**Benchtop two-part glue dispensing gantry robot**

**Who needs it**
- Small assembly shops that bond housings and electronics by hand. Mixing errors and waiting time cost them parts.
- One operator loads one table while the robot glues on the other.

**Work**
- Glue field on each table: 200 mm wide, 180 mm deep, centred. Glue heights: 20 to 100 mm above the table.
- Table top: at least 120 x 95 mm. Loading position: at least 150 mm in front of the nozzle.
- Payload: 5 kg on each table; 2 kg of tools on the head besides the glue valve.
- Speed 300 mm/s; repeatability 0.1 mm.

**Glue**
- Must take 2,600 ml cartridges: 115 mm bore, 119 mm outside, 300 mm long.
- Must take bell-inlet static mixers with a 7/8-14 UNF connection. The two parts may meet only there.
- At least 1 g/s of mixed glue at 5 Pa·s.
- Mix ratio within 5% through a shift.
- Glue shuts off if the air fails.

**Site**
- Bench space 1,200 x 1,100 mm; height 850 mm; mass 100 kg at most.
- 230 V, 200 W; shop air at 0.6 MPa or more.

**Safety**
- Emergency stop to ISO 13850. The head must not drop when power goes.
- No gap under a table that a finger can enter.
- Any pressure vessel under 50 bar·litres, the lowest class of 2014/68/EU for air.

**Business**
- 200 machines a year.
- Factory cost: 7,000 euros at most. Tooling: 25,000 euros, paid back over 600 machines.
- We build small aluminium machines. Our mills take pieces up to 800 mm long, and two fitters do all assembly.

## Design

**What the work asks of the axes**

Two fields of 200 mm, with the tables 250 mm apart, need 450 mm of cross travel. I take 500. Each table needs 180 mm under the nozzle and a place in front for loading, so it gets 300. Glue heights from 20 to 100 mm need 80 mm of lift; 100 leaves room to clear a part.

The moving masses, still estimates, are 6.5 kg for a loaded table, 9.5 kg for the whole loaded head on X, and 4.5 kg for the loaded Z slide. Z also lifts against gravity, so it is the hardest axis.

**Fixed bridge, moving tables**

A travelling bridge would leave the tables still, but it would carry some 22 kg and need a drive on each side. The operator also wants each table to come forward by itself. So the bridge is fixed at the rear and carries X and Z, and each table has its own Y axis.

The columns stand outside the 640 mm base, which keeps its whole width for the tables. They are bolted and dowelled to the base sides. The beam is 100 mm high with a closed box behind its rails. With 93 N of head in mid-span it sags 93 x 640³ / (48 x 70,000 x 2.8 million) = 0.003 mm, before openings.

**One belt drive, four times**

A 5 mm ball screw would turn at 3,600 rpm for 300 mm/s, too fast for a stepper, and servos strain the cost aim. A 20-tooth pulley of 3 mm pitch moves 60 mm a turn, so the motor runs at 300 rpm. At 6,400 microsteps one step is 60 / 6,400 = 0.009 mm.

The 1.2 N·m stepper gives 1.2 / 0.00955 = 126 N at most; I count on half, 63 N.

| Axis | Acceleration | Force needed |
|---|---|---|
| X | 3 m/s² | 9.5 x 3 = 29 N |
| Y | 3 m/s² | 6.5 x 3 = 20 N |
| Z, upward | 2 m/s² | 4.5 x 11.8 = 53 N |

Z keeps only 10 N for friction. Its 1.5 N·m brake holds 157 N against 44 N of weight.

Each belt run is set to 35 N. Near the motor the short run gives up almost the whole drive force, so much harder acceleration on X would slacken it. That fixes the 3 m/s², and Y keeps the same.

Every axis has two 15 mm miniature rails, 58 mm apart, with four blocks. If the whole head's weight hung at the nozzle, 145 mm ahead of the X rail seats, it would put 93 x 145 / 58 = 233 N on a pair of blocks. Each is rated at 4.61 kN.

**Keeping glue and fingers out of the tables**

Bellows would shorten the stroke and catch glue. I fix a 112 mm strip over each deck slot and let the table wrap round it with 1 mm above and below. A sheet guard along each edge leaves a 6 mm slot. The yoke under the table must straddle these guards, so it thins to 4 mm there. With 49 N at the table's edge that section sees 49 x 15 / 293 = 2.5 MPa.

On X and Z, fixed covers leave two narrow slots for the carriage's arms.

**Pushing glue out of a thin cartridge**

A ram alone would need 0.6 MPa x 10,390 mm² = 6.2 kN and would load the 2 mm cartridge wall with 0.6 x 57.5 / 2 = 17 MPa. Instead the cartridge stands in a pressurised barrel, with the same air outside it and on its follower.

A 40 mm ram adds 750 N. Less the air's push on its 16 mm rod, that is about 0.06 MPa, so before seal drag the glue stays above the air pressure. The ram's magnetic piston also reports a nearly empty cartridge.

The barrel is stainless tube, bored at its ends to fit lid and bottom. At the 153 mm seat of the bottom its wall is thinnest, 3.5 mm: 0.7 x 76.5 / 3.5 = 15 MPa. The lid takes 12.9 kN at 0.7 MPa and 0.75 kN from the ram, or 78 MPa in each of three M10 swing bolts. About 5.6 litres at 7 bar makes 39 bar·litres.

**A valve that fails shut**

Each part has its own needle, spring and 22 mm piston, and they meet only in the mixer. The needle opens downward. Its packing and seat have one size, so glue pressure can't move it. Shut, the spring pushes with 12.5 x 4.4 = 55 N, against an estimated 25 N of seal drag. On closing, the needle sucks back up to 2.5 x 28.3 = 71 mm³, which limits drips.

Metering pumps would hold the ratio better, but two of them and their drives work against the cost aim. Exchangeable jets set the ratio and tank pressure trims it: 0.01 of 0.6 MPa is about 2%.

**Processes for 200 a year**

A beam milled from solid starts as a 20 kg billet. Sides, beds, columns, beam, strips, axis covers and front panel are therefore 6063 extrusions, milled where something seats or passes through. X and Z share one cover die. The full tooling budget is 42 euros a machine over 600. The longest extrusion is 684 mm, within our mills.

Saddles, carriages and other carriers are milled from 6061 plate; the block faces are cut last, so that four blocks share one plane. Hood, air box, guards and deck are laser-cut 5052, bent where needed. The floor pan and rear cover are zinc-plated steel, which conducts at the earth studs. Wetted valve metal is stainless apart from the aluminium manifold; tanks are TIG-welded 304. The pendant's two PA12 shells are sintered, because moulds would compete with the extrusion dies.

Motors, rails, belts, drivers, supply, cylinders, regulators and fittings are bought.

**Leads, air and glue lines**

X and Z leads climb inside the left column. Those for Z go on through a closed drag chain of 40 mm radius, with two 6 mm air tubes. The 8 mm glue hoses arch freely, so a hose with cured glue can be changed without opening the chain.

**Assembly and service**

Each Y axis is built on the bench, its belt clamped in plain view, and goes between front and rear plates as a module. Then come front panel, electrics, deck, strips and tables, followed by columns, the finished X module, Z, valve and air box. The tanks are built separately.

With table, strip and its front support off, belt and pulleys are reached through the deck slot. Two screws there free the Y belt's idler, and a key through the panel's nose then tensions the belt. To change a cartridge, a hand valve cuts the tanks' feed and draws both rams back, the vent cock is opened, and three ring nuts free the lid.

**Check against the brief**

The model still lacks the clear screens, the light curtains and any metering pumps.

- Glue field: met. The nozzle reaches at least 121 mm to each side of a table's centre and 103 mm to front and rear.
- Glue height: met, 12 to 112 mm.
- Table: met, 135 x 110 mm. Loading position: met, 197 mm ahead of the nozzle.
- Payload and speed: met by calculation on Y with the estimated masses; on X and Z to be tested. At full acceleration wipers, hoses and leads have 10 N on Z, and less on X before its belt slackens near the motor. In a stall the idler sees 252 N, and its 5 mm journal 252 x 9.5 / 12.3 = 195 MPa, near the yield of 303, so the idler pin must change to a stronger steel before release.
- Repeatability: to be tested. There are no encoders, so a lost step shows only at homing.
- Cartridge and mixer: met. The guides leave 120.4 mm for the cartridge's 119 mm, and the lid leaves 317 mm for its 300 mm. The spigot is 7/8-14 UNF, and the parts meet only in the mixer.
- Flow: to be tested; I estimate 1.8 g/s at 5 Pa·s.
- Ratio within 5% through a shift: missed when the shop warms or cools, since it follows both viscosities. The user must weigh it again. A metering pump for each part would cure this, at a cost in money and power still to be worked out. Release waits for the buyer's answer: the pumps, or weighing whenever the temperature changes?
- Shut-off without air: to be tested; the spring has about twice the estimated drag.
- Bench space: to be checked with screens and light curtains; met without them, about 1,050 x 920 mm with tanks and fittings. Height: met, 763 mm at the ram's eye.
- Mass: to be worked out with screens, light curtains and any pumps. An estimated 85 kg with empty tanks leaves 15 kg for them and 5.2 litres of glue.
- Power: to be tested. If everything drew its most at once, 8.1 A at 24 V plus 5 W for logic would be 200 W at the supply's output, and its own losses come on top. So the control program moves only one table at a time, and the resting one's driver halves its motor current, which still holds the table with about 63 N while it is loaded. The four drives share 7 A, or 42 W each; at half the current a resting motor makes a quarter of the heat, 11 W at most. That leaves 200 - 42 + 11 = 169 W, and with a supply of about 88% efficiency 169 / 0.88 = 192 W at the mains inlet, where it has to be measured. The change of tables takes up to a second longer. The light curtains are not in this sum, and 200 - 192 = 8 W is left for them at the inlet. Air: to be tested. The valve opens even at 0.4 MPa, with 380 x 0.4 - 90 = 62 N against the 25 N of drag, but the regulators take some pressure from the tanks, so the glue flow has to be measured with shop air at just 0.6 MPa.
- Emergency stop and held head: to be tested. Two relays open 0.1 s after the brake drops.
- Finger gap: met, 6 mm.
- Guards round the moving head and tables: missed. The front is open and the head can push with 126 N sideways and, with the slide's weight, 126 + 44 = 170 N downward, so each site needs its own risk assessment. Before release, clear screens must close the sides and the back and part the two tables as far as the head's path, and a light curtain before each table must stop that table and keep the head away from it while a hand is there. The reach round the middle screen, room for hoses and pendant, stopping distances, bench depth, power and cost have to be worked out.
- Vessels: met, 39 bar·litres.
- Factory cost and tooling: not costed. Steppers, shared drive parts and one cover die serve them; screens, light curtains and any pumps count against them. Both sums have to be drawn up before release.
- Assembly by two fitters: not shown. Each would build 100 machines a year, so the hours for one must be timed on the first machine.

design.py (build123d, millimetres) builds the pieces and their assembly, and ends with product, the parts list, where each made piece names the folder of its shop programs. Its other words: bodies: what moves as one, the first standing still; joins: how the copies of a body hold; joints: a tree, each at 0 in the pose drawn; stops: copies that meet at the end of a range; couples: gears, screws, belts and cables; springs: their two ends; cables: drawn only; order: each copy with the way it comes from, and how far; show: about six seconds of the product at work; slings: cloth or cord fast to two bodies; carries: the load of its use; yearly: how many are made in a year; spec: the ratings, loads, sizes and flows of such a product; drives: what moves each axis; tools: tool points with their payload. Part 1 of 5:

FILE: design.py
"""Benchtop gantry robot that lays two-part glue: X and Z on a fixed bridge, two Y tables, two ram tanks."""

import math

from build123d import *


# Fasteners. Threads: major diameter and pitch; 9.73 is G1/8, 13.16 is G1/4, 22.23 is 7/8-14 UNF.
G18, G14, UNF78 = 9.73, 13.16, 22.23
PITCH = {3: 0.5, 4: 0.7, 5: 0.8, 6: 1, 8: 1.25, 10: 1.5, 12: 1.25, 30: 1.5, G18: 0.907, G14: 1.337, UNF78: 1.814}
CLEAR = {3: 3.4, 4: 4.5, 5: 5.5, 6: 6.6, 8: 9}
COUNTERBORE = {3: 6.2, 4: 7.8, 5: 9.5}
CAP_HEAD = {3: (5.5, 2.5), 4: (7, 3), 5: (8.5, 4), 6: (10, 5)}  # ISO 4762: head, key
SMALL_KEY = {3: 2, 4: 2.5, 5: 3}  # ISO 7380 and ISO 10642
LEAD_IN = 0.3
TIGHT, SLIP = {3: 2.98, 5: 4.98, 8: 7.97}, {3: 3.03, 5: 5.03}  # reamed holes for dowels

# Base
BASE_W, BASE_D = 640, 540
FOOT_H, FLOOR_T, SIDE_H, DECK_T, END_T = 25, 2, 109, 5, 8
FLOOR_Z = FOOT_H + FLOOR_T
SIDE_Z = FLOOR_Z + SIDE_H / 2
DECK_Z = FLOOR_Z + SIDE_H + DECK_T
SIDE_L = BASE_D - END_T
SIDE_WALL, SIDE_FLANGE, SIDE_FLANGE_T = 10, 28, 10
GROOVE_Z, GROOVE_W, GROOVE_D = 36.5, 7, 2
SIDE_END_HOLES = [(8.5, -48), (8.5, 48)]
SIDE_END_DOWELS = [(21, -49), (21, 49)]
FLANGE_HOLE_X, FLANGE_HOLE_YS = 19, (20, 185, 350, 515)
RIM_HOLES = [(s * (BASE_W / 2 - FLANGE_HOLE_X), y) for s in (-1, 1) for y in FLANGE_HOLE_YS]
FEET = [(x, y) for x in (-270, 270) for y in (50, 490)]

# Front panel
PANEL_WALL, CAP_T = 3, 2
PANEL_L = BASE_W - 2 * CAP_T
PANEL_Y, NOSE_Y, BROW_Y, SLOPE = -49, -72, -14, 25
CHIN_Z, THROAT_Z = 88, 73
PANEL_HOLES = [(x, z) for x in (-285, -60, 60, 285) for z in (36, 126)]
CAP_HOLES, CAP_BOSS_R = [(-18, 134), (-66, 100), (-43, 31)], 4.5
BUTTON_DOWN, BUTTON_XS, STOP_X = 30, (-118, 118, 167, 265), 216
SOCKET_Z, SOCKET_XS, ROCKER_X, DSUB_X, DSUB_Z, DSUB_PITCH = 53, (67, 132), 207, -209, 50, 25

SUPPLY_AT, SUPPLY_HOLES = (228, 350), (50, 150)
DRIVER_X, DRIVER_YS, DRIVER_PITCH = -228, (115, 215, 315, 415), 112
BOARD_AT, BOARD_SIZE, BOARD_T, STANDOFF_H = (0, 170), (150, 160), 1.6, 10
BOARD_HOLES = [(x, y) for x in (-70, 0, 70) for y in (-75, 75)] + [(-56, 0), (70, -22)]  # two more posts take the push on the power plugs
EARTH_STUDS = {"inlet": (60, 480, 90), "rear cover": (26, 480, 90), "supply": (209, 150, 90), "front panel": (186, 80, 270)}  # x, y, turn of the tag
PANEL_EARTH, COVER_EARTH, LEAD_HOLE_AT = (160, -32), (-50, -28), (-130, 250)
ROUND_RELIEF, FLAT_RELIEF = (10, 9), (8, 7.3)  # holes for strain relief bushings: diameter, across the flats
VENTS, VENT_PITCH, VENT_Y = 11, 12, 55
REAR_COVER, REAR_COVER_T, REAR_COVER_HOLES = (176, 100), 1.5, (164, 70)
FAN_X, FAN_PITCH, INLET_X, REAR_LEAD_X, REAR_LEAD_ZS = 10, 50, -50, 58, (0, -20)

# One belt axis. In its frame x runs from the motor's shaft to the idler, y across, and z up from the motor's face. All
X_TRAVEL, Y_TRAVEL, Z_TRAVEL = 500, 300, 100
X_CENTRES, Y_CENTRES, Z_CENTRES = 600, 408, 243
HOME, IDLER_END = 56, 44  # motor to the carriage's middle at home; idler to the bed's end
OVERTRAVEL, RAIL_SPARE = 3, 5  # from each end of the stroke to the buffer, and to the rail's end
BED_T, RIB_IN, RIB_OUT, SEAT_Z, SHOULDER = 6, 19.5, 37.5, 16, 1.5
RIB_END_HOLES, RIB_END_DOWELS, RIB_END_THREAD = [(-32, 8), (32, 8)], [(-24, 5), (24, 5)], 11
RAIL_Y, RAIL_W, RAIL_H, RAIL_PITCH, RAIL_SINK = 29, 15, 10, 40, 4.5  # miniature rail 15
BLOCK_X, BLOCK_L, BLOCK_W, BLOCK_H, BLOCK_HOLES = 39, 42, 32, 16, (20, 25)
CARRIAGE_Z, CARRIAGE_T, CARRIAGE_W = SEAT_Z + BLOCK_H, 8, 92
CARRIAGE_L = 2 * BLOCK_X + BLOCK_L
MOTOR_S, MOTOR_L, MOTOR_PITCH, MOTOR_PILOT, MOTOR_FLANGE = 56.4, 56, 47.14, 38.1, 5  # NEMA 23
BELT_PITCH, BELT_W, PULLEY_TEETH = 3, 15, 20  # HTD 3M
PITCH_R = BELT_PITCH * PULLEY_TEETH / (2 * math.pi)
BELT_BACK, BELT_LAND, BELT_TOOTH = PITCH_R + 0.8, PITCH_R - 0.38, 1.15
PULLEY_Z, HUB_L, FLANGE_D, FLANGE_T, FACE_W = 5, 7.5, 23, 1.2, 16.6
BELT_Z = PULLEY_Z + HUB_L + FLANGE_T + FACE_W / 2
BELT_EDGE, TOOTH_GROOVE = BELT_Z - BELT_W / 2 - 0.3, (2, BELT_TOOTH + 0.1)
ANCHOR_L, ANCHOR_OUT, ANCHOR_LOW = 35, 19, 7.5
BELT_GRIP = BELT_BACK - 0.2  # the clamp squeezes the belt's back by 0.2
ANCHOR_HOLES = [(-11, 14.7), (11, 14.7)]
CLAMP_HOLES, FLAG_T = [(-9, 11), (9, 11)], 1
SENSOR_X, SENSOR_PITCH, SENSOR_LEAD_X, BUSH_X, BUSH_D = 20, 19, 32.5, 34, 9
SLIDE_T, SLIDE_H, SLIDE_L, SLIDE_W, SLIDE_STEP = 5, 12, 36, 34, 13
SLIDE_HOLES, PIN_FOOT_D, PIN_HEAD_T = [(23, -10), (23, 10)], 10, 1.5
JACK_Z = BED_T + SLIDE_H / 2
IDLER_Z, IDLER_L, BEARING_W, BEARING_SPAN = PULLEY_Z + HUB_L, FACE_W + 2 * FLANGE_T, 4, 15  # bearing 695: 5 x 13 x 4
BUFFER_D, BUFFER_Y, STOP_PIN_IN = 16, -26, 11
BUFFER_H = BLOCK_H + CARRIAGE_T

# Y axes
TABLE_X, Y_MOTOR = 125, Y_CENTRES + IDLER_END
TABLE_Y = 100
Y_LEG = 32
NECK_W, NECK_TOP, NECK_HOLE_XS, SLOT_W = 20, 52, (-40, 0, 40), 36
TABLE_W, TABLE_L, TABLE_H, TABLE_T, SKIRT_T = 135, 110, 20, 6, 10
TABLE_HOLES, FIXTURE_PITCH = (124, 80), 40
YOKE_T, YOKE_GROOVE, YOKE_GROOVE_W, YOKE_SINK = 15, 1, NECK_W + 0.1, 10.2
Y_BED_Z = DECK_Z - DECK_T - 2 - CARRIAGE_T - CARRIAGE_Z
YOKE_Z = Y_BED_Z + NECK_TOP - YOKE_GROOVE
STRIP_W, STRIP_H, STRIP_RISE, STRIP_Y0, STRIP_Y1 = 112, 12, 20, 19, 534
STRIP_HOLE_X, STRIP_SINK, POST_L, NOSE_L, NOSE_FLAT, NOSE_SLOPE = 34, 6.5, 14, 14, 2, 35
STRIP_HOLES = [(x, y) for x in (-STRIP_HOLE_X, STRIP_HOLE_X) for y in (STRIP_Y0 + POST_L / 2, STRIP_Y1 - POST_L / 2)]
GUARD_H, GUARD_FOOT, GUARD_ROOM, GUARD_HOLE_X = 14, 16, 5, 11  # it leaves a 6 mm slot under the strip, too narrow for a finger
GUARD_L, GUARD_Y, GUARD_HOLE_YS = STRIP_Y1 - STRIP_Y0 - 2 * POST_L - 1, (STRIP_Y0 + STRIP_Y1) / 2, (-220, 0, 220)

# Bridge
COLUMN_W, COLUMN_D, COLUMN_H, COLUMN_Y = 30, 110, 372, 465
FLUTE_W, FLUTE_D = 8, 1
WEB_Y, WEB_T, COLUMN_WALL, PORT_X, COLUMN_DOWEL_X, BOLT_Z = 41, 11, 4, 15.5, 6, 24
DUCT_Y, DUCT_D = WEB_Y / 2, 20
BEAM_H, BEAM_BACK, BEAM_WALL = 100, 66, 4
BEAM_L = BASE_W + 2 * COLUMN_W - 2 * END_T
BEAM_Z = FOOT_H + COLUMN_H + BEAM_H / 2
LIP_Z, LIP_T, MOTOR_WINDOW_X = 44, 3, 8
BEAM_CAP_T, BEAM_CAP_HOLES = 2, [(0, -14), (0, 20)]
X_BED_Y = COLUMN_Y - COLUMN_D / 2 + LIP_Z
X_MOTOR = BEAM_L / 2 - IDLER_END - X_CENTRES
COVER_W, COVER_FLAT, COVER_Z, COVER_T, COVER_HOLE_Y = 76, 40, 52, 2.5, 14
COVER_BLOCK_L, COVER_BLOCK_W, COVER_BLOCK_HOLES = 22, 28, [(-7, 39), (7, 39)]
X_COVER_HOLE = BEAM_L / 2 - 5
ARM_T, ARM_L, ARM_Z = 7, 48, 56
ARM_HOLES = (32, CARRIAGE_W - ARM_T)
SHEET_T = 1.5
TRAY_W, TRAY_H, TRAY_HOLES = 35, 92, [(x, z) for x in (-325, -110, 110, 325) for z in (-38, 38)]
CHAIN_Y, CHAIN_W, CHAIN_H, CHAIN_R, CHAIN_PITCH = 513, 38, 20, 40, 21
CHAIN_X0, CHAIN_BEND_X, CHAIN_X1, CHAIN_TAB, CHAIN_HOLE_Y = -282, 158, -55, 14, 13
CHAIN_FEED, CHAIN_FEED_SIZE = (-235, 504.5), (50, 16)

# Head
HEAD_X, HEAD_Z = -55, 521
ADAPTER_T, ADAPTER_HOLES = 10, (25, 44)  # the screws lie clear of the raised Z carriage, so that Z comes off whole
Z_BED_Y = X_BED_Y - ARM_Z - ADAPTER_T
Z_MOTOR, Z_BED_TOP = 594, 33
Z_SEAM, Z_SEAM_W, Z_SEAM_D = 26, 2.5, 0.8
HOOD_D, HOOD_LAP, HOOD_H, HOOD_HOLE_DS = 102, 20, 128, (12, 86)
HOOD_FLOOR_X, HOOD_FLOOR_Y = HOOD_H - Z_BED_TOP - 2 * END_T, 42.2
HOOD_SEAM = 76  # the right side is a piece of its own
HOOD_ENTRY = (-36, BEAM_Z + BEAM_H / 2 + CHAIN_H / 2 + 2 * CHAIN_R)
SHELF_HOLES = [(10, 548), (34, 548)]
HEAD_TOP = Z_MOTOR + Z_BED_TOP + END_T
UNION_X, UNION_YS, UNION_H, UNION_FOOT_X = -18, (-34, -8), 15, 14
PLATE_W, PLATE_T, PLATE_UP, PLATE_DOWN = 108, 8, 96, 104
PLATE_Y = Z_BED_Y - ARM_Z - PLATE_T
SPARE_HOLES = [(0, 87), (0, 73), (-15, 66), (15, 66), (-46, -90)]
DETECTOR_HOLES = [(42, -98), (42, -80)]

# Valve; heights from the underside of the manifold
VALVE_Z, VALVE_OUT, VALVE_W, VALVE_D = 419, 31, 52, 40
MANIFOLD_H, FLUID_H, VALVE_BODY_H, VALVE_CAP_H = 29, 29, 60, 7
GASKET_T, GASKET_BED, GASKET_ROOM = 1, 0.8, (44, 24)  # squeezed by a fifth when the blocks meet
VALVE_BODY_Z = MANIFOLD_H + FLUID_H
VALVE_CAP_Z = VALVE_BODY_Z + VALVE_BODY_H
NEEDLE_X, NEEDLE_D = 12, 6
NEEDLES = [(-NEEDLE_X, 0), (NEEDLE_X, 0)]
NEEDLE_STROKE, SUCK_BACK, WAIST_D, NEEDLE_STUD = 8, 2.5, 3.6, 6
CHAMBER_D, INLET_H, GLAND_IN, SEAT_WASHER_D, SEAT_WASHER_T = 8, 10, 10.5, 12, 1.6
PACKING_D, PACKING_H, PACKING_ROOM = 9, 2.5, 2.7  # lip seals 6 x 9 x 2.5
PISTON_D, PISTON_Z, PISTON_T, PISTON_HUB, BORE_DEPTH, ROD_SEAL_D = 22, 97, 8, 12.5, 29, 11
OUTLET_X, CHANNEL_DEPTH, WELL_DEPTH, JET_L = 3.2, 3, 10, 5
TIE_HOLES, VALVE_CAP_HOLES, BLOCK_DOWELS = (41, 28), (39, 39), [(0, -16), (0, 16)]
VALVE_HOLES, VALVE_DOWELS = [[(x, z) for x in (-36, 36) for z in zs] for zs in ((8, 40), (20,))]
AIR_PORT_ZS = (37.5, 54.5)
SPIGOT_L, SPIGOT_NOSE = 14, 6  # bell-inlet mixer, 7/8-14 UNF

# Air box
BOX_W, BOX_D, BOX_H, BOX_Z = 73, 110, 202, 295
BOX_X = -BASE_W / 2 - COLUMN_W
BOX_POSTS = [(y, z) for y in (-WEB_Y, WEB_Y) for z in (312, 482)]
GAUGE_Z, KNOB_Z, DIAL_X = 401, 347, -40
BOX_TOP_PORTS, BOX_LOW_PORTS, BOX_LEAD = [(-60, -22), (-25, -22)], [(-40, 30)], (-61, 20)
SOLENOID_ZS = (412, 428)
FILTER_AT, FILTER_HOLES = (-37, 352), [(-26, 27), (26, 27)]  # on the rear wall
HAND_VALVE_AT, HAND_VALVE_HOLES = (-35, 462), [(-15, -15), (15, 15)]

# Pendant; in its frame x runs across, y up and z to the front
PENDANT_AT = (-365, 364, 16)
PENDANT_H, PENDANT_W, GRIP_W, PENDANT_FRONT, PENDANT_BACK, SHELL_WALL = 260, 86, 72, 14, 20, 2.5
SCREEN_Y, SCREEN = 202, (56, 52)
KEYPAD_Y, KEYPAD_TAIL_Y, KEYPAD = 88, 136, (58, 112)
LAMP_AT, GRIP_RIB_YS = (-9, 156), range(24, 100, 9)
TAIL_SOCKET_Y, LEAD_PLUG_Y = 116, 50
PENDANT_BOARD_Y, PENDANT_BOARD = 128, (60, 224)
PENDANT_HOLES = [(x, y) for x in (-25, 25) for y in (28, 160, 234)]
HANGER_Y, HOOK_ZS, HOOK_T, HOOK_W, HOOK_LIP = 272, (225, 245), 2.5, 26, 8.5

# Tanks; angles about the barrel, from +x
TANKS = [((-546, 355), 0), ((-562, 715), -65)]  # place, and how far lugs and lid are turned
BARREL_D, BARREL_WALL, BARREL_Z, BARREL_H, BOTTOM_T = 160, 5, 56, 332, 12
LID_Z, LID_T, LID_D, LID_PILOT = BARREL_Z + BARREL_H, 12, 166, 3
RING_H, RING_T, POST_W, POST_ANGLES = 20, 4, 15, (45, 135, 225, 315)
CLAMP_R, CLAMP_ANGLES, PIVOT_Z, LUG_T, LUG_GAP = 97, (90, 210, 330), 336, 6, 13
OUTLET_ANGLE, OUTLET_BAR, OUTLET_L = 164, 20, 166
PORT_R, REGULATOR_ANGLE, RELIEF_ANGLE, VENT_ANGLE, KNOB_ANGLE = 55, 142, 276, 15, 196
RISER_L, REGULATOR_S = 54, 40
RAM_L, RAM_STROKE, RAM_CAP, RAM_CAP_D, RAM_PORT_ANGLE = 335, 250, 22, 45, -16
RAM_INLET_WAYS, RAM_RETURN_WAY = ((0, 0.8, -0.6), (0, 1, 0.4)), (0, 1, 0.3)
CARTRIDGE_BORE, CARTRIDGE_WALL, CARTRIDGE_FLOOR, FOLLOWER_Z, FOLLOWER_T = 115, 2, 3, 322, 26  # the follower lies on 2,600 ml
DISH_D, DISH_FLOOR, BLEED_R, PAD_D, PAD_H, PAD_GAP = 98, 13, 34, 40, 25, 2  # drawn in, the ram clears the follower, so the lid shuts freely
MOUTH_BORE, BOTTOM_SEAT, WELD_BEVEL, GUIDE_H, GUIDE_STRAIGHT, GUIDE_T = 152, 153, 6, 90, 40, 4
LEVEL_Z, LEVEL_ANGLES = 58, (85, 140)  # the switch meets the piston's magnet 15 before the cartridge is empty

UP, DOWN, LEFT, RIGHT, FRONT, BACK = (0, 0, 1), (0, 0, -1), (-1, 0, 0), (1, 0, 0), (0, -1, 0), (0, 1, 0)
ON_BASE, HANGING = (Align.CENTER, Align.CENTER, Align.MIN), (Align.CENTER, Align.CENTER, Align.MAX)
CUT = Mode.SUBTRACT


# Features

def at(point, way=UP, x=None):
    """A place at the point, with its z along way."""
    return Location(Plane(origin=point, z_dir=way, x_dir=x or (BACK if way[0] else RIGHT)))


def grid(size, centre=(0, 0)):
    return [(centre[0] + i * size[0] / 2, centre[1] + j * size[1] / 2) for i in (-1, 1) for j in (-1, 1)]


def polar(radius, angle):
    return radius * math.cos(math.radians(angle)), radius * math.sin(math.radians(angle))


def on_z(points, z):
    return [(x, y, z) for x, y in points]


def on_y(points, y):
    return [(x, y, z) for x, z in points]


def on_x(points, x):
    return [(x, y, z) for y, z in points]


def both_sides(half):
    """An outline from its right half."""
    return half + [(-p[0], *p[1:]) for p in reversed(half) if p[0]]


def outline(corners):
    """A face through corners (x, y) or (x, y, radius)."""
    points = [c[:2] for c in corners]
    clockwise = sum(a[0] * b[1] - a[1] * b[0] for a, b in zip(points, points[1:] + points[:1])) < 0
    with BuildSketch(mode=Mode.PRIVATE) as sketch:
        Polygon(*(points[::-1] if clockwise else points), align=None)
        for x, y, radius in [c for c in corners if len(c) == 3]:
            fillet(sketch.vertices().sort_by_distance((x, y, 0))[0], radius)
    return sketch.sketch


def slab(x0, x1, y0, y1, z0, z1, mode=Mode.ADD):
    with Locations(((x0 + x1) / 2, (y0 + y1) / 2, (z0 + z1) / 2)):
        Box(abs(x1 - x0), abs(y1 - y0), abs(z1 - z0), mode=mode)


def rod(points, way, d, length, mode=Mode.ADD):
    with Locations(*[at(p, way) for p in points]):
        Cylinder(d / 2, length, align=ON_BASE, mode=mode)


def hexagon(point, way, flats, length, mode=Mode.ADD):
    with BuildSketch(Plane(at(point, way)), mode=Mode.PRIVATE) as sketch:
        RegularPolygon(flats / 2, 6, major_radius=False)
    extrude(sketch.sketch, length, mode=mode)


def turned(*profile, mode=Mode.ADD):
    """A half section (radius, z), revolved about z."""
    revolve(Plane.XZ * outline(list(profile)), Axis.Z, mode=mode)


def window(point, way, size, radius, depth):
    """A rounded rectangular pocket in the face that looks along way."""
    with BuildSketch(Plane(at(point, way)), mode=Mode.PRIVATE) as sketch:
        RectangleRounded(*size, radius)
    extrude(sketch.sketch, -depth, mode=CUT)


def drill(points, way, d, depth):
    """Holes in the face that looks along way. A hole of a thread's major diameter is tapped through."""
    with Locations(*[at(p, way) for p in points]):
        Cylinder(d / 2, depth, align=HANGING, mode=CUT)


def lead_in(points, way, d, size=LEAD_IN):
    """Chamfers the mouths of holes."""
    with Locations(*[at(p, way) for p in points]):
        Cone(d / 2 - size, d / 2 + size, 2 * size, align=HANGING, mode=CUT)


def seat(points, way, d, depth, size=LEAD_IN):
    """Holes that something fits, with a lead-in."""
    drill(points, way, d, depth)
    lead_in(points, way, d, size)


def dowel_seat(points, way, d, depth):
    """Blind reamed holes, drilled a little deeper."""
    seat(points, way, d, depth)
    drill(points, way, round(d - 0.2, 1), depth + 0.5)


def relief_hole(point, way, size, depth):
    """A round hole with two flats, in which a strain relief bushing can't turn."""
    with BuildSketch(Plane(at(point, way)), mode=Mode.PRIVATE) as sketch:
        Circle(size[0] / 2)
        Rectangle(2 * size[0], size[1], mode=Mode.INTERSECT)
    extrude(sketch.sketch, -depth, mode=CUT)


def face_groove(z, inner, outer, depth):
    turned((inner, z), (outer, z), (outer, z - depth), (inner, z - depth), mode=CUT)


def tap_drill(size):
    return round(size - PITCH[size] + 0.01, 1)


def tap(points, way, size, depth):
    """Blind threads, drilled three pitches deeper."""
    drill(points, way, size, depth)
    drill(points, way, tap_drill(size), depth + 3 * PITCH[size])


def counterbore(points, way, size, depth, sink=None):
    drill(points, way, CLEAR[size], depth)
    drill(points, way, COUNTERBORE[size], sink or size + 0.2)


def countersink(points, way, size, depth):  # ISO 10642
    drill(points, way, CLEAR[size], depth)
    with Locations(*[at(p, way) for p in points]):
        Cone(size / 2, 1.12 * size, 0.62 * size, align=HANGING, mode=CUT)


def bent(corners, t):
    """The section of a sheet that follows the corners with right-angled bends of radius t; the metal lies to their left."""
    ways = [(Vector(b) - Vector(a)).normalized() for a, b in zip(corners, corners[1:])]
    left = [Vector(-w.Y, w.X) * t for w in ways]
    near, far = [corners[0]], [tuple(Vector(corners[0]) + left[0])[:2]]
    for k, corner in enumerate(corners[1:-1]):
        turns_left = ways[k].cross(ways[k + 1]).Z > 0
        near.append((*corner, 2 * t if turns_left else t))
        far.append((*tuple(Vector(corner) + left[k] + left[k + 1])[:2], t if turns_left else 2 * t))
    return outline(near + [corners[-1], tuple(Vector(corners[-1]) + left[-1])[:2]] + far[::-1])


# Base

def side_section():
    h = SIDE_H / 2
    half = [(GROOVE_Z - GROOVE_W / 2, 0), (GROOVE_Z - GROOVE_W / 2, GROOVE_D, 0.5), (GROOVE_Z + GROOVE_W / 2, GROOVE_D, 0.5), (GROOVE_Z + GROOVE_W / 2, 0),
            (h, 0, 1), (h, SIDE_FLANGE, 1), (h - SIDE_FLANGE_T, SIDE_FLANGE, 1), (h - SIDE_FLANGE_T, SIDE_WALL, 4)]
    return outline(both_sides(half))


SIDE_PLANE = Plane(origin=(0, 0, 0), x_dir=UP, z_dir=BACK)


def make_side():
    with BuildPart() as side:
        extrude(SIDE_PLANE * side_section(), SIDE_L)
        for z, way in ((SIDE_H / 2, UP), (-SIDE_H / 2, DOWN)):
            drill([(FLANGE_HOLE_X, y, z) for y in FLANGE_HOLE_YS], way, 4, SIDE_FLANGE_T)
        for y, way in ((0, FRONT), (SIDE_L, BACK)):
            tap(on_y(SIDE_END_HOLES, y), way, 5, 13)
            dowel_seat(on_y(SIDE_END_DOWELS, y), way, TIGHT[3], 6)
        drill(on_x(grid((2 * WEB_Y, 2 * BOLT_Z), (COLUMN_Y, 0)), 0), LEFT, 6, SIDE_WALL)
        seat([(0, COLUMN_Y, z) for z in (-BOLT_Z, BOLT_Z)], LEFT, TIGHT[5], SIDE_WALL)
        drill([(0, COLUMN_Y + DUCT_Y, 0)], LEFT, DUCT_D, SIDE_WALL)
    return side.part


def plate_holes(in_side, in_bed):
    """Where holes in the ends of both sides and both Y beds meet the front and rear plates."""
    return [(s * (BASE_W / 2 - x), z) for s in (-1, 1) for x, z in in_side] + [(s * TABLE_X + y, Y_BED_Z + z - SIDE_Z) for s in (-1, 1) for y, z in in_bed]


FRAME_HOLES, FRAME_DOWELS = plate_holes(SIDE_END_HOLES, RIB_END_HOLES), plate_holes(SIDE_END_DOWELS, RIB_END_DOWELS)
Y_JACKS = [(s * TABLE_X, Y_BED_Z + JACK_Z - SIDE_Z) for s in (-1, 1)]


def make_front_plate():
    with BuildPart() as plate:
        with BuildSketch():
            Rectangle(PANEL_L, SIDE_H)
            with Locations((-170, -15), (170, -15)):
                RectangleRounded(190, 50, 10, mode=CUT)
            RectangleRounded(90, 60, 10, mode=CUT)
        extrude(amount=END_T)
        counterbore(on_z(FRAME_HOLES, END_T), UP, 5, END_T)
        drill(on_z(FRAME_DOWELS, END_T), UP, SLIP[3], END_T)
        drill(on_z(Y_JACKS + [(x, z - SIDE_Z) for x, z in PANEL_HOLES], END_T), UP, CLEAR[4], END_T)
    return plate.part


def make_rear_plate():
    with BuildPart() as plate:
        with BuildSketch():
            Rectangle(BASE_W, SIDE_H)
            RectangleRounded(150, 76, 8, mode=CUT)
        extrude(amount=END_T)
        counterbore(on_z(FRAME_HOLES, END_T), UP, 5, END_T)
        lead_in(on_z(FRAME_HOLES, END_T), UP, COUNTERBORE[5])
        drill(on_z(FRAME_DOWELS, END_T), UP, SLIP[3], END_T)
        drill(on_z(grid(REAR_COVER_HOLES), END_T), UP, 4, END_T)
    return plate.part


def make_deck():
    with BuildPart() as deck:
        with BuildSketch():
            with Locations((0, BASE_D / 2)):
                RectangleRounded(BASE_W, BASE_D, 1)
            with Locations(*[(s * TABLE_X, Y_MOTOR - HOME - Y_TRAVEL / 2) for s in (-1, 1)]):
                RectangleRounded(SLOT_W, Y_TRAVEL + CARRIAGE_L + 36, 5, mode=CUT)  # belt, pulley and idler are reached through it once the strip is off
        extrude(amount=DECK_T)
        countersink(on_z(RIM_HOLES, DECK_T), UP, 4, DECK_T)
        drill([(s * TABLE_X + x, y, DECK_T) for s in (-1, 1) for x, y in STRIP_HOLES], UP, 4, DECK_T)
        drill([(x + s * (STRIP_W / 2 - GUARD_HOLE_X), GUARD_Y + y, DECK_T) for x in (-TABLE_X, TABLE_X) for s in (-1, 1) for y in GUARD_HOLE_YS], UP, 3, DECK_T)
    return deck.part


DRIVER_HOLES = [(DRIVER_X + s * DRIVER_PITCH / 2, y) for y in DRIVER_YS for s in (-1, 1)]
FLOOR_STUDS = DRIVER_HOLES + [stud[:2] for stud in EARTH_STUDS.values()]
STANDOFFS = [(BOARD_AT[0] + x, BOARD_AT[1] + y) for x, y in BOARD_HOLES]


def make_floor_pan():
    with BuildPart() as pan:
        with BuildSketch():
            with Locations((0, BASE_D / 2)):
                RectangleRounded(BASE_W, BASE_D, 2)
            with Locations((0, VENT_Y)), GridLocations(VENT_PITCH, 0, VENTS, 1):
                SlotOverall(60, 5, rotation=90, mode=CUT)
        extrude(amount=FLOOR_T)
        drill(on_z(RIM_HOLES + grid(SUPPLY_HOLES, SUPPLY_AT), FLOOR_T), UP, CLEAR[4], FLOOR_T)
        drill(on_z(FEET, FLOOR_T), UP, CLEAR[8], FLOOR_T)
        drill(on_z(FLOOR_STUDS, FLOOR_T), UP, 4, FLOOR_T)  # clinch studs M4
        drill(on_z(STANDOFFS, FLOOR_T), UP, 4.2, FLOOR_T)  # clinch standoffs M3
        relief_hole((*LEAD_HOLE_AT, FLOOR_T), UP, ROUND_RELIEF, FLOOR_T)
    return pan.part


def make_rear_cover():
    with BuildPart() as cover:
        with BuildSketch():
            RectangleRounded(*REAR_COVER, 4)
            with Locations((INLET_X, 0)):
                RectangleRounded(27.5, 32, 1, mode=CUT)  # IEC C14 inlet with fuse
            for row, length in zip(range(-3, 4), (32, 46, 54, 56, 54, 46, 32)):
                with Locations((FAN_X, 7 * row)):
                    SlotOverall(length, 4.5, mode=CUT)
        extrude(amount=REAR_COVER_T)
        drill(on_z(grid(REAR_COVER_HOLES) + grid((FAN_PITCH, FAN_PITCH), (FAN_X, 0)), REAR_COVER_T), UP, CLEAR[4], REAR_COVER_T)
        for z in REAR_LEAD_ZS:
            relief_hole((REAR_LEAD_X, z, REAR_COVER_T), UP, FLAT_RELIEF, REAR_COVER_T)
        drill([(*COVER_EARTH, REAR_COVER_T)], UP, 4, REAR_COVER_T)  # clinch stud M4
    return cover.part


def panel_face(inset=0):
    """The panel's outline (y, z) from the deck round the nose to the floor, or a line inside it."""
    tan = math.tan(math.radians(SLOPE))
    brow = BROW_Y + inset * math.tan(math.radians(SLOPE / 2))
    chin = inset * math.tan(math.atan2(PANEL_Y - NOSE_Y, CHIN_Z - THROAT_Z) / 2)
    return [(brow, DECK_Z - inset, 20 - inset), (NOSE_Y + inset, DECK_Z - inset - (brow - NOSE_Y - inset) * tan, 14 - inset),
            (NOSE_Y + inset, CHIN_Z + chin, 22 - inset), (PANEL_Y + inset, THROAT_Z + chin, 8 + inset), (PANEL_Y + inset, FOOT_H + inset, 2)]


def panel_section():
    w = PANEL_WALL
    with BuildSketch(mode=Mode.PRIVATE) as section:
        add(outline([(0, DECK_Z), *panel_face(), (-END_T, FOOT_H), (-END_T, 42), (-END_T - 6, 42, 1), (-END_T - 6, FOOT_H + w, 1),
                     *panel_face(w)[:0:-1], (-END_T - 6, DECK_Z - w - 0.3), (-END_T - 6, 120, 1), (-END_T, 120), (-END_T, DECK_Z - w), (0, DECK_Z - w)]))
        with Locations(*CAP_HOLES):
            Circle(CAP_BOSS_R)
        with Locations(CAP_HOLES[0]):
            Rectangle(CAP_BOSS_R, CAP_BOSS_R, align=Align.MIN)  # the top boss is solid into the corner of wall and rib
    return section.sketch


SLOPE_WAY = (0, -math.sin(math.radians(SLOPE)), math.cos(math.radians(SLOPE)))


def on_slope(x):
    run, drop = polar(BUTTON_DOWN, SLOPE)
    return x, BROW_Y - run, DECK_Z - drop


CHIN = Vector(0, PANEL_Y - NOSE_Y, THROAT_Z - CHIN_Z).normalized()
CHIN_WAY, CHIN_HOLE_D = (0, CHIN.Z, -CHIN.Y), 9
CHIN_HOLES = [tuple(Vector(s * TABLE_X, NOSE_Y, CHIN_Z) + CHIN * 13) for s in (-1, 1)]


def make_front_panel():
    with BuildPart() as panel:
        extrude(Plane.YZ * panel_section(), PANEL_L / 2, both=True)
        drill([on_slope(x) for x in BUTTON_XS], SLOPE_WAY, 19.5, PANEL_WALL)
        drill([on_slope(STOP_X)], SLOPE_WAY, 22.5, PANEL_WALL)
        drill([(x, PANEL_Y, SOCKET_Z) for x in SOCKET_XS], FRONT, 16.2, PANEL_WALL)  # GX16
        window((ROCKER_X, PANEL_Y, SOCKET_Z), FRONT, (28.5, 22), 1.6, PANEL_WALL)
        window((DSUB_X, PANEL_Y, DSUB_Z), FRONT, (19.6, 11.2), 1.6, PANEL_WALL)  # D-sub, 9 pins
        drill([(DSUB_X + s * DSUB_PITCH / 2, PANEL_Y, DSUB_Z) for s in (-1, 1)], FRONT, 3, PANEL_WALL)
        drill(on_y(PANEL_HOLES, -END_T), BACK, 4, 6)
        drill(CHIN_HOLES, CHIN_WAY, CHIN_HOLE_D, PANEL_WALL + 1)  # a ball-ended key tensions the Y belts from under the nose
        drill([(*PANEL_EARTH, FOOT_H)], DOWN, 4, PANEL_WALL)  # clinch stud for earth; the hole and a patch 12 across are masked from the anodising
        tap(on_x(CAP_HOLES, PANEL_L / 2), RIGHT, 3, 8)
        tap(on_x(CAP_HOLES, -PANEL_L / 2), LEFT, 3, 8)
    return panel.part


def make_panel_cap():
    with BuildPart() as cap:
        extrude(outline([(0, DECK_Z), *panel_face(), (0, FOOT_H)]), CAP_T)
        drill(on_z(CAP_HOLES, CAP_T), UP, CLEAR[3], CAP_T)
    return cap.part


# Pieces that the four axes share

def rail_length(travel):
    return travel + CARRIAGE_L + 2 * RAIL_SPARE


def rail_holes(travel):
    count = rail_length(travel) // RAIL_PITCH + 1
    return [RAIL_PITCH * (k - (count - 1) / 2) for k in range(count)]


def buffer_places(travel):
    reach = (CARRIAGE_L + BUFFER_D) / 2 + OVERTRAVEL
    return [(HOME - reach, BUFFER_Y), (HOME + travel + reach, BUFFER_Y)]


def ribs():
    """The right half of a bed's trough and rail rib, as extruded, from the outside in."""
    return [(RIB_OUT, SEAT_Z + SHOULDER), (RIB_IN, SEAT_Z + SHOULDER), (RIB_IN, BED_T, 1)]


def channel():
    """The right half of the open channel of X and Z."""
    return [(BEAM_H / 2, LIP_Z, 1), (BEAM_H / 2 - LIP_T, LIP_Z, 1), (BEAM_H / 2 - LIP_T, BED_T, 1), (RIB_OUT, BED_T, 1), *ribs()]


def machine_bed(start, travel, centres):
    """Rail seats, motor seat and tapped holes. The rail at +y lies against its shoulder."""
    top = SEAT_Z + SHOULDER
    slab(start, centres + IDLER_END, RAIL_Y - RAIL_W / 2, RIB_OUT, SEAT_Z, top, CUT)
    slab(start, centres + IDLER_END, -RIB_OUT, 0, SEAT_Z, top, CUT)
    slab(start, MOTOR_S / 2, 0, RIB_OUT, SEAT_Z, top, CUT)
    seat([(0, 0, 0)], DOWN, MOTOR_PILOT + 0.1, BED_T)
    drill(on_z(grid((MOTOR_PITCH, MOTOR_PITCH)), SEAT_Z), UP, 4, SEAT_Z)
    tap([(HOME + travel / 2 + x, y, SEAT_Z) for x in rail_holes(travel) for y in (-RAIL_Y, RAIL_Y)], UP, 3, 8)
    dowel_seat(on_z(buffer_places(travel), SEAT_Z), UP, TIGHT[8], STOP_PIN_IN + 0.5)
    drill([(SENSOR_X, s * SENSOR_PITCH / 2, BED_T) for s in (-1, 1)], UP, 3, BED_T)
    drill([(BUSH_X, 0, BED_T)], UP, BUSH_D, BED_T)
    drill([(centres + x, y, BED_T) for x, y in SLIDE_HOLES], UP, 4, BED_T)


BLOCKS = grid((2 * BLOCK_X, 2 * RAIL_Y))
BLOCK_SCREWS = [p for block in BLOCKS for p in grid(BLOCK_HOLES, block)]


def make_belt_anchor():
    with BuildPart() as anchor:
        slab(-ANCHOR_L / 2, ANCHOR_L / 2, BELT_GRIP, ANCHOR_OUT, ANCHOR_LOW, CARRIAGE_Z)
        slab(-ANCHOR_L / 2, ANCHOR_L / 2, BELT_LAND, BELT_GRIP, ANCHOR_LOW, BELT_EDGE)  # the clamp seats on this step
        tap(on_z(ANCHOR_HOLES, CARRIAGE_Z), UP, 3, 9)
        drill(on_y(CLAMP_HOLES, BELT_LAND), FRONT, 3, ANCHOR_OUT - BELT_LAND)
    return anchor.part


CLAMP_TEETH = range(-5, 6)


def make_belt_clamp():
    with BuildPart() as clamp:
        slab(-ANCHOR_L / 2, ANCHOR_L / 2, FLAG_T / 2, BELT_LAND, ANCHOR_LOW, CARRIAGE_Z - 1)
        with Locations(*[(k * BELT_PITCH, BELT_LAND, BELT_Z) for k in CLAMP_TEETH]):
            Box(TOOTH_GROOVE[0], 2 * TOOTH_GROOVE[1], 2 * BELT_W, mode=CUT)
        drill(on_y(CLAMP_HOLES, BELT_LAND), BACK, 3.2, BELT_LAND)
    return clamp.part


def make_home_flag():
    tip = SENSOR_X - HOME - 4
    with BuildPart() as flag:
        extrude(outline([(13, ANCHOR_LOW, 1), (13, 15, 1), (-2, 27, 1), (tip, 27, 1), (tip, 20, 1), (-13, 20, 1), (-13, ANCHOR_LOW, 1)]), FLAG_T)
        drill(on_z(CLAMP_HOLES, FLAG_T), UP, CLEAR[3], FLAG_T)
    return flag.part


def make_idler_slide():
    with BuildPart() as slide:
        slab(-10, SLIDE_L, -SLIDE_W / 2, SLIDE_W / 2, 0, SLIDE_T)
        slab(SLIDE_STEP, SLIDE_L, -SLIDE_W / 2, SLIDE_W / 2, 0, SLIDE_H)
        with BuildSketch():
            with Locations(*SLIDE_HOLES):
                SlotOverall(12.5, CLEAR[4])
        extrude(amount=SLIDE_H, mode=CUT)
        drill([(0, 0, 0)], DOWN, PIN_FOOT_D, SLIDE_T)
        drill([(0, 0, 0)], DOWN, 13.5, PIN_HEAD_T)
        tap([(SLIDE_L, 0, SLIDE_H / 2)], RIGHT, 4, 15)
    return slide.part


PIN_COLLAR, PIN_THREAD = IDLER_Z - BED_T, 7
PIN_FOOT_R, JOURNAL_R = (PIN_FOOT_D + 0.03) / 2, (5 - 0.01) / 2  # the foot is pressed in; the bearings slip on, 5 g6
IDLER_PIN = [(6.5, 0.1), (6.5, PIN_HEAD_T), (PIN_FOOT_R, PIN_HEAD_T), (PIN_FOOT_R, SLIDE_T), (PIN_FOOT_R - LEAD_IN, SLIDE_T + 0.6), (3.75, SLIDE_T + 0.6), (3.75, PIN_COLLAR),
             (JOURNAL_R, PIN_COLLAR), (JOURNAL_R, PIN_COLLAR + BEARING_SPAN - LEAD_IN), (JOURNAL_R - LEAD_IN, PIN_COLLAR + BEARING_SPAN)]


def make_idler_pin():  # its head is shut in between slide and bed
    with BuildPart() as pin:
        turned((0, IDLER_PIN[0][1]), *IDLER_PIN, (0, IDLER_PIN[-1][1]))
        tap([(0, 0, IDLER_PIN[-1][1])], UP, 3, PIN_THREAD)
    return pin.part


IDLER_TREAD, SEAT_R = BELT_LAND - BELT_TOOTH, (13 - 0.014) / 2  # 13 N7 for the 695 bearings
IDLER_BORE = [(SEAT_R + LEAD_IN, IDLER_L), (SEAT_R, IDLER_L - LEAD_IN), (SEAT_R, BEARING_SPAN - BEARING_W), (5.5, BEARING_SPAN - BEARING_W),
              (5.5, BEARING_W), (SEAT_R, BEARING_W), (SEAT_R, LEAD_IN), (SEAT_R + LEAD_IN, 0)]


def make_idler_wheel():
    tread, rim = IDLER_TREAD, FLANGE_D / 2
    with BuildPart() as wheel:
        turned((rim, 0), (rim, FLANGE_T), (tread, FLANGE_T), (tread, IDLER_L - FLANGE_T), (rim, IDLER_L - FLANGE_T), (rim, IDLER_L), *IDLER_BORE)
    return wheel.part


# Y axes

def y_bed_section():
    return outline(both_sides([(RIB_OUT - 5, 0, 2), (RIB_OUT - 5, -Y_LEG, 1), (RIB_OUT, -Y_LEG, 1), *ribs()]))


def make_y_bed():
    start = Y_MOTOR - SIDE_L
    with BuildPart() as bed:
        extrude(Plane.YZ.offset(start) * y_bed_section(), SIDE_L)
        machine_bed(start, Y_TRAVEL, Y_CENTRES)
        for x, way in ((start, LEFT), (Y_MOTOR, RIGHT)):
            tap(on_x(RIB_END_HOLES, x), way, 5, RIB_END_THREAD)
            dowel_seat(on_x(RIB_END_DOWELS, x), way, TIGHT[3], 6)
    return bed.part


def make_saddle():
    with BuildPart() as saddle:
        Box(CARRIAGE_L, CARRIAGE_W, CARRIAGE_T, align=ON_BASE)
        Box(CARRIAGE_L, NECK_W, NECK_TOP - CARRIAGE_Z, align=ON_BASE)
        counterbore(on_z(BLOCK_SCREWS + ANCHOR_HOLES, CARRIAGE_T), UP, 3, CARRIAGE_T)
        tap([(x, 0, NECK_TOP - CARRIAGE_Z) for x in NECK_HOLE_XS], UP, 5, 11)
    return saddle.part


GUARD_GROOVE = (TABLE_W / 2 - SKIRT_T - GUARD_ROOM, TABLE_W / 2 - SKIRT_T, DECK_Z + GUARD_H + 1 - YOKE_Z)  # from, to, depth


def make_yoke():
    inner, outer, depth = GUARD_GROOVE
    with BuildPart() as yoke:
        Box(TABLE_W, TABLE_L, YOKE_T, align=ON_BASE)
        Box(YOKE_GROOVE_W, TABLE_L, YOKE_GROOVE, align=ON_BASE, mode=CUT)  # locates on the saddle's neck
        for s in (-1, 1):
            slab(s * inner, s * outer, -TABLE_L / 2, TABLE_L / 2, 0, depth, CUT)
        counterbore([(0, y, YOKE_T) for y in NECK_HOLE_XS], UP, 5, YOKE_T, YOKE_SINK)
        tap(on_z(grid(TABLE_HOLES), YOKE_T), UP, 4, 11)
    return yoke.part


# A fixture is screwed and dowelled to blind holes in the skirts, so that nothing can reach the strip
FIXTURE_HOLES, FIXTURE_DOWELS = grid((TABLE_W - SKIRT_T, FIXTURE_PITCH)), [(s * (TABLE_W - SKIRT_T) / 2, 0) for s in (-1, 1)]


def make_table():
    with BuildPart() as table:
        Box(TABLE_W, TABLE_L, TABLE_H, align=ON_BASE)
        Box(TABLE_W - 2 * SKIRT_T, TABLE_L, TABLE_H - TABLE_T, align=ON_BASE, mode=CUT)
        counterbore(on_z(grid(TABLE_HOLES), TABLE_H), UP, 4, TABLE_H)
        tap(on_z(FIXTURE_HOLES, TABLE_H), UP, 5, 13)
        dowel_seat(on_z(FIXTURE_DOWELS, TABLE_H), UP, 4, 8)
    return table.part


def make_slot_guard():
    with BuildPart() as guard:
        extrude(Plane.XZ * bent([(0, GUARD_H), (0, 0), (GUARD_FOOT, 0)], SHEET_T), GUARD_L / 2, both=True)
        drill([(GUARD_HOLE_X, y, SHEET_T) for y in GUARD_HOLE_YS], UP, CLEAR[3], SHEET_T)
    return guard.part


def strip_section():
    w, under = STRIP_W / 2, STRIP_H - 4
    return outline(both_sides([(STRIP_HOLE_X - 6, under, 2), (STRIP_HOLE_X - 6, 0, 0.5), (STRIP_HOLE_X + 6, 0, 0.5), (STRIP_HOLE_X + 6, under, 2),
                               (w - 4, under, 2), (w - 4, 0, 0.5), (w, 0, 0.5), (w, STRIP_H, 1.5)]))


def make_cover_strip():
    with BuildPart() as strip:
        extrude(Plane.XZ.offset(-STRIP_Y1) * strip_section(), STRIP_Y1 - STRIP_Y0)
        counterbore(on_z(STRIP_HOLES, STRIP_H), UP, 4, STRIP_H, STRIP_SINK)
    return strip.part


def nose_section():
    a, b, top = -POST_L / 2, POST_L / 2, STRIP_RISE + STRIP_H
    drop = (NOSE_L - NOSE_FLAT) * math.tan(math.radians(NOSE_SLOPE))
    return outline([(b, 0), (b, STRIP_RISE), (a, STRIP_RISE), (a, top), (a - NOSE_FLAT, top), (a - NOSE_L, top - drop), (a - NOSE_L, 0)])


def make_strip_nose():
    with BuildPart() as nose:
        extrude(Plane.YZ * nose_section(), STRIP_W / 2, both=True)
        drill([(s * STRIP_HOLE_X, 0, STRIP_RISE) for s in (-1, 1)], UP, CLEAR[4], STRIP_RISE)
    return nose.part


def make_strip_post():
    with BuildPart() as post:
        Box(STRIP_W, POST_L, STRIP_RISE, align=ON_BASE)
        drill([(s * STRIP_HOLE_X, 0, STRIP_RISE) for s in (-1, 1)], UP, CLEAR[4], STRIP_RISE)
    return post.part


# Bridge

def column_section():
    with BuildSketch(mode=Mode.PRIVATE) as section:
        with Locations((-COLUMN_W / 2, 0)):
            RectangleRounded(COLUMN_W, COLUMN_D, 1.5)
            with GridLocations(0, 2 * DUCT_Y, 1, 2):
                RectangleRounded(COLUMN_W - 2 * COLUMN_WALL, WEB_Y - WEB_T, 3, mode=CUT)
        with GridLocations(0, 2 * WEB_Y, 1, 2):  # two flutes down the inner face
            RectangleRounded(2 * FLUTE_D, FLUTE_W, 0.5, mode=CUT)
    return section.sketch


COLUMN_BOLTS = grid((2 * WEB_Y, 2 * BOLT_Z), (0, SIDE_Z - FOOT_H))


def make_column():
    with BuildPart() as column:
        extrude(column_section(), COLUMN_H)
        drill(on_x(COLUMN_BOLTS, 0), RIGHT, CLEAR[6], COLUMN_W)
        seat([(0, 0, SIDE_Z - FOOT_H + z) for z in (-BOLT_Z, BOLT_Z)], RIGHT, SLIP[5], COLUMN_W)
        drill([(0, y, SIDE_Z - FOOT_H) for y in (-DUCT_Y, DUCT_Y)], RIGHT, DUCT_D + 3, COLUMN_WALL)
        tap([(-PORT_X, y, COLUMN_H) for y in (-WEB_Y, 0, WEB_Y)], UP, 6, 19)
        dowel_seat([(-COLUMN_DOWEL_X, 0, COLUMN_H)], UP, TIGHT[5], 15)
        tap([(-COLUMN_W, y, z - FOOT_H) for y, z in BOX_POSTS[::2]], LEFT, 4, 8)
        tap([(-COLUMN_W / 2, -COLUMN_D / 2, z - FOOT_H) for z in HOOK_ZS], FRONT, 4, 9)
    return column.part


def beam_section():
    with BuildSketch(mode=Mode.PRIVATE) as section:
        add(outline(both_sides([(BEAM_H / 2, -BEAM_BACK, 1.5), *channel()])))
        with Locations((0, (BEAM_WALL - BEAM_BACK) / 2)):
            RectangleRounded(BEAM_H - 2 * BEAM_WALL, BEAM_BACK - BEAM_WALL, 3, mode=CUT)
    return section.sketch


BEAM_BOLTS = [(s * (BASE_W / 2 + PORT_X) - X_MOTOR, X_BED_Y - COLUMN_Y - y) for s in (-1, 1) for y in (0, WEB_Y)]
BEAM_DOWELS = [(s * (BASE_W / 2 + COLUMN_DOWEL_X) - X_MOTOR, X_BED_Y - COLUMN_Y) for s in (-1, 1)]
BEAM_CAP_XS = [s * (BASE_W + COLUMN_W) / 2 for s in (-1, 1)]
BEAM_DUCT, BEAM_DUCT_D = (-BASE_W / 2 - 12.5 - X_MOTOR, -BEAM_H / 2, X_BED_Y - COLUMN_Y - DUCT_Y), 16


def make_beam():
    start, h = -BEAM_L / 2 - X_MOTOR, BEAM_H / 2
    with BuildPart() as beam:
        extrude(Plane.YZ.offset(start) * beam_section(), BEAM_L)
        machine_bed(start, X_TRAVEL, X_CENTRES)
        tap(on_x(RIB_END_HOLES, start), LEFT, 5, RIB_END_THREAD)
        tap(on_x(RIB_END_HOLES, start + BEAM_L), RIGHT, 5, RIB_END_THREAD)
        window((MOTOR_WINDOW_X, 0, -BEAM_BACK), DOWN, (76, 60), 6, BEAM_WALL)  # the motor goes in here
        drill(on_y(BEAM_BOLTS, -h), FRONT, CLEAR[6], BEAM_WALL)
        seat(on_y(BEAM_DOWELS, -h), FRONT, SLIP[5], BEAM_WALL)
        drill(on_y(BEAM_BOLTS, h), BACK, 10.5, BEAM_WALL)  # screw and key pass beside the motor to the column
        tap([(cap + x - X_MOTOR, h, X_BED_Y - COLUMN_Y - y) for cap in BEAM_CAP_XS for x, y in BEAM_CAP_HOLES], BACK, 4, 8)
        drill([BEAM_DUCT], FRONT, BEAM_DUCT_D, BEAM_WALL)  # cables from the column
        window((CHAIN_FEED[0] - X_MOTOR, h, X_BED_Y - CHAIN_FEED[1]), BACK, CHAIN_FEED_SIZE, 5.5, BEAM_WALL)
        drill([(CHAIN_X0 - CHAIN_TAB / 2 - X_MOTOR, h, X_BED_Y - CHAIN_Y + y) for y in (CHAIN_HOLE_Y, 4)], BACK, 3, BEAM_WALL)
        drill([(x - X_MOTOR, z, -BEAM_BACK) for x, z in TRAY_HOLES], DOWN, 4, BEAM_WALL)
    return beam.part


END_POSTS = [(s * (z - BEAM_Z), X_BED_Y - COLUMN_Y - y) for y, z in BOX_POSTS[1::2] for s in (-1, 1)]

def make_beam_end():
    with BuildPart() as end:
        with BuildSketch(Plane.YZ):
            with Locations((0, (LIP_Z - BEAM_BACK) / 2)):
                RectangleRounded(BEAM_H, LIP_Z + BEAM_BACK, 1.5)
        extrude(amount=END_T)
        counterbore(on_x(RIB_END_HOLES, END_T), RIGHT, 5, END_T)
        counterbore(on_x(COVER_BLOCK_HOLES + [(0, JACK_Z)], END_T), RIGHT, 4, END_T)
        drill(on_x(END_POSTS, END_T), RIGHT, 4, END_T)
    return end.part


def make_beam_cap():
    with BuildPart() as cap:
        with BuildSketch():
            RectangleRounded(COLUMN_W, COLUMN_D, 1.5)
        extrude(amount=BEAM_CAP_T)
        drill(on_z(BEAM_CAP_HOLES, BEAM_CAP_T), UP, CLEAR[4], BEAM_CAP_T)
    return cap.part


def cover_section():
    w, f = COVER_W / 2, COVER_FLAT / 2
    return outline(both_sides([(f, COVER_Z - COVER_T), (w - COVER_T, LIP_Z + 0.3), (w - COVER_T, LIP_Z - 1, 0.5), (w, LIP_Z - 1, 0.5), (w, LIP_Z + 2, 1.5), (f, COVER_Z, 10)]))


def cover_seat(half_width):
    """The right half of an outline that carries a cover."""
    return [(half_width, LIP_Z - 1.3), (COVER_W / 2 - 4, LIP_Z - 1.3, 8), (COVER_FLAT / 2 - 1, COVER_Z - COVER_T)]


def cover(length, hole_x):
    with BuildPart() as part:
        extrude(Plane.YZ * cover_section(), length / 2, both=True)
        drill(on_z(grid((2 * hole_x, 2 * COVER_HOLE_Y)), COVER_Z), UP, CLEAR[3], COVER_T)
    return part.part


def make_x_cover():
    return cover(BEAM_L - 0.4, X_COVER_HOLE)


def make_cover_block():
    half, wing = BEAM_H / 2 - LIP_T - 0.3, SEAT_Z + BUFFER_H + 0.7  # its wings close the slots and pass over the buffer
    with BuildPart() as block:
        extrude(Plane.YZ * outline(both_sides([(COVER_BLOCK_W / 2, CARRIAGE_Z + 1), (COVER_BLOCK_W / 2, wing, 5.5), (half, wing), *cover_seat(half)])), -COVER_BLOCK_L)
        tap(on_x(COVER_BLOCK_HOLES, 0), RIGHT, 4, 10)
        tap([(X_COVER_HOLE - BEAM_L / 2, s * COVER_HOLE_Y, COVER_Z - COVER_T) for s in (-1, 1)], UP, 3, 7)
    return block.part


ARM_DOWELS = [(0, -ARM_HOLES[1] / 2), (0, ARM_HOLES[1] / 2)]


def make_carriage():  # serves X and Z
    h = ARM_Z - CARRIAGE_Z
    with BuildPart() as carriage:
        Box(CARRIAGE_L, CARRIAGE_W, CARRIAGE_T, align=ON_BASE)
        with Locations(*ARM_DOWELS):
            Box(ARM_L, ARM_T, h, align=ON_BASE)
        counterbore(on_z(BLOCK_SCREWS + ANCHOR_HOLES, CARRIAGE_T), UP, 3, CARRIAGE_T)
        tap(on_z(grid(ARM_HOLES), h), UP, 4, 12)
        dowel_seat(on_z(ARM_DOWELS, h), UP, TIGHT[3], 6)
    return carriage.part


def make_chain_tray():  # also closes the beam's motor window
    with BuildPart() as tray:
        extrude(Plane.YZ * bent([(TRAY_W, BEAM_H / 2), (0, BEAM_H / 2), (0, BEAM_H / 2 - TRAY_H - 4)], SHEET_T), BEAM_L / 2, both=True)
        drill(on_y(TRAY_HOLES, SHEET_T), BACK, CLEAR[4], SHEET_T)
    return tray.part


# Head

def make_adapter():
    with BuildPart() as plate:
        Box(BEAM_H, BEAM_H, ADAPTER_T, align=ON_BASE)
        counterbore(on_z(grid(ARM_HOLES), ADAPTER_T), UP, 4, ADAPTER_T)
        seat(on_z(ARM_DOWELS, 0), DOWN, SLIP[3], ADAPTER_T)
        drill(on_z(grid(ADAPTER_HOLES), ADAPTER_T), UP, 5, ADAPTER_T)
    return plate.part


def z_bed_section():
    w, a, b = BEAM_H / 2, Z_SEAM - Z_SEAM_W / 2, Z_SEAM + Z_SEAM_W / 2
    return outline(both_sides([(w, 0, 1), (w, a), (w - Z_SEAM_D, a, 0.5), (w - Z_SEAM_D, b, 0.5), (w, b), *channel()]))


Z_BED_END = Z_CENTRES + IDLER_END
Z_BED_L = Z_BED_TOP + Z_BED_END
Z_BED_BOLTS = grid(ADAPTER_HOLES[::-1], (Z_MOTOR - BEAM_Z, 0))
HOOD_FLOOR_HOLES = [(HOOD_FLOOR_X + END_T / 2, s * HOOD_FLOOR_Y) for s in (-1, 1)]


def make_z_bed():
    with BuildPart() as bed:
        extrude(Plane.YZ.offset(-Z_BED_TOP) * z_bed_section(), Z_BED_L)
        machine_bed(-Z_BED_TOP, Z_TRAVEL, Z_CENTRES)
        tap(on_x(RIB_END_HOLES, -Z_BED_TOP), LEFT, 5, RIB_END_THREAD)
        tap(on_x(RIB_END_HOLES, Z_BED_END), RIGHT, 5, RIB_END_THREAD)
        countersink(on_z(Z_BED_BOLTS, BED_T), UP, 5, BED_T)
        drill(on_z(HOOD_FLOOR_HOLES, BED_T), UP, CLEAR[3], BED_T)
    return bed.part


def make_z_cover():
    return cover(Z_BED_L + 2 * END_T, (Z_BED_L + END_T) / 2)


def z_end(back):
    """A plate that closes the Z bed and reaches so far behind it."""
    extrude(Plane.YZ * outline(both_sides([(BEAM_H / 2, -back, 2), *cover_seat(BEAM_H / 2)])), END_T)
    counterbore(on_x(RIB_END_HOLES, END_T), RIGHT, 5, END_T)
    tap([(END_T / 2, s * COVER_HOLE_Y, COVER_Z - COVER_T) for s in (-1, 1)], UP, 3, 7)


def hood_threads():
    for y, way in ((-BEAM_H / 2, FRONT), (BEAM_H / 2, BACK)):
        tap([(END_T / 2, y, -d) for d in HOOD_HOLE_DS], way, 3, 8)


def make_z_foot():
    with BuildPart() as foot:
        z_end(0)
        counterbore([(END_T, 0, JACK_Z)], RIGHT, 4, END_T)
    return foot.part


def make_z_top():
    with BuildPart() as top:
        z_end(HOOD_D - SHEET_T - 0.5)
        hood_threads()
        drill([(END_T, -UNION_X - UNION_FOOT_X, -y) for y in UNION_YS], RIGHT, 4, END_T)
    return top.part


def make_hood_floor():
    with BuildPart() as floor:
        extrude(Plane.YZ * outline(both_sides([(BEAM_H / 2, SHEET_T + 0.5 - HOOD_D, 2), (BEAM_H / 2, 0)])), END_T)
        hood_threads()
        tap([(END_T / 2, s * HOOD_FLOOR_Y, 0) for s in (-1, 1)], UP, 3, 7)
    return floor.part


HOOD_HOLES = [(d, z) for d in HOOD_HOLE_DS for z in (-END_T / 2, END_T / 2 - HOOD_H)]


def make_hood():
    w = BEAM_H / 2 + SHEET_T
    with BuildPart() as hood:
        extrude(bent([(w, HOOD_SEAM), (w, HOOD_D), (-w, HOOD_D), (-w, -HOOD_LAP)], SHEET_T), -HOOD_H)
        drill(on_x(HOOD_HOLES, w), RIGHT, CLEAR[3], 2 * w)
        drill([(HOOD_ENTRY[0], HOOD_D, HOOD_ENTRY[1] - HEAD_TOP)], BACK, 12, SHEET_T)
        drill([(x, HOOD_D, z - HEAD_TOP) for x, z in SHELF_HOLES], BACK, 4.2, SHEET_T)  # clinch nuts M3
        with BuildSketch(Plane.XZ.offset(-HOOD_D)):  # vents
            with Locations((0, -108)), GridLocations(10, 0, 7, 1):
                SlotOverall(16, 4, rotation=90)
        extrude(amount=SHEET_T, mode=CUT)
    return hood.part


def make_hood_side():
    with BuildPart() as side:
        slab(0, SHEET_T, -HOOD_LAP, HOOD_SEAM - 0.3, -HOOD_H, 0)
        drill(on_x(HOOD_HOLES[:2], SHEET_T), RIGHT, CLEAR[3], SHEET_T)
    return side.part


SHELF_Z = HOOD_ENTRY[1] - CHAIN_H / 2
SHELF_Y = CHAIN_Y - Z_BED_Y - HOOD_D
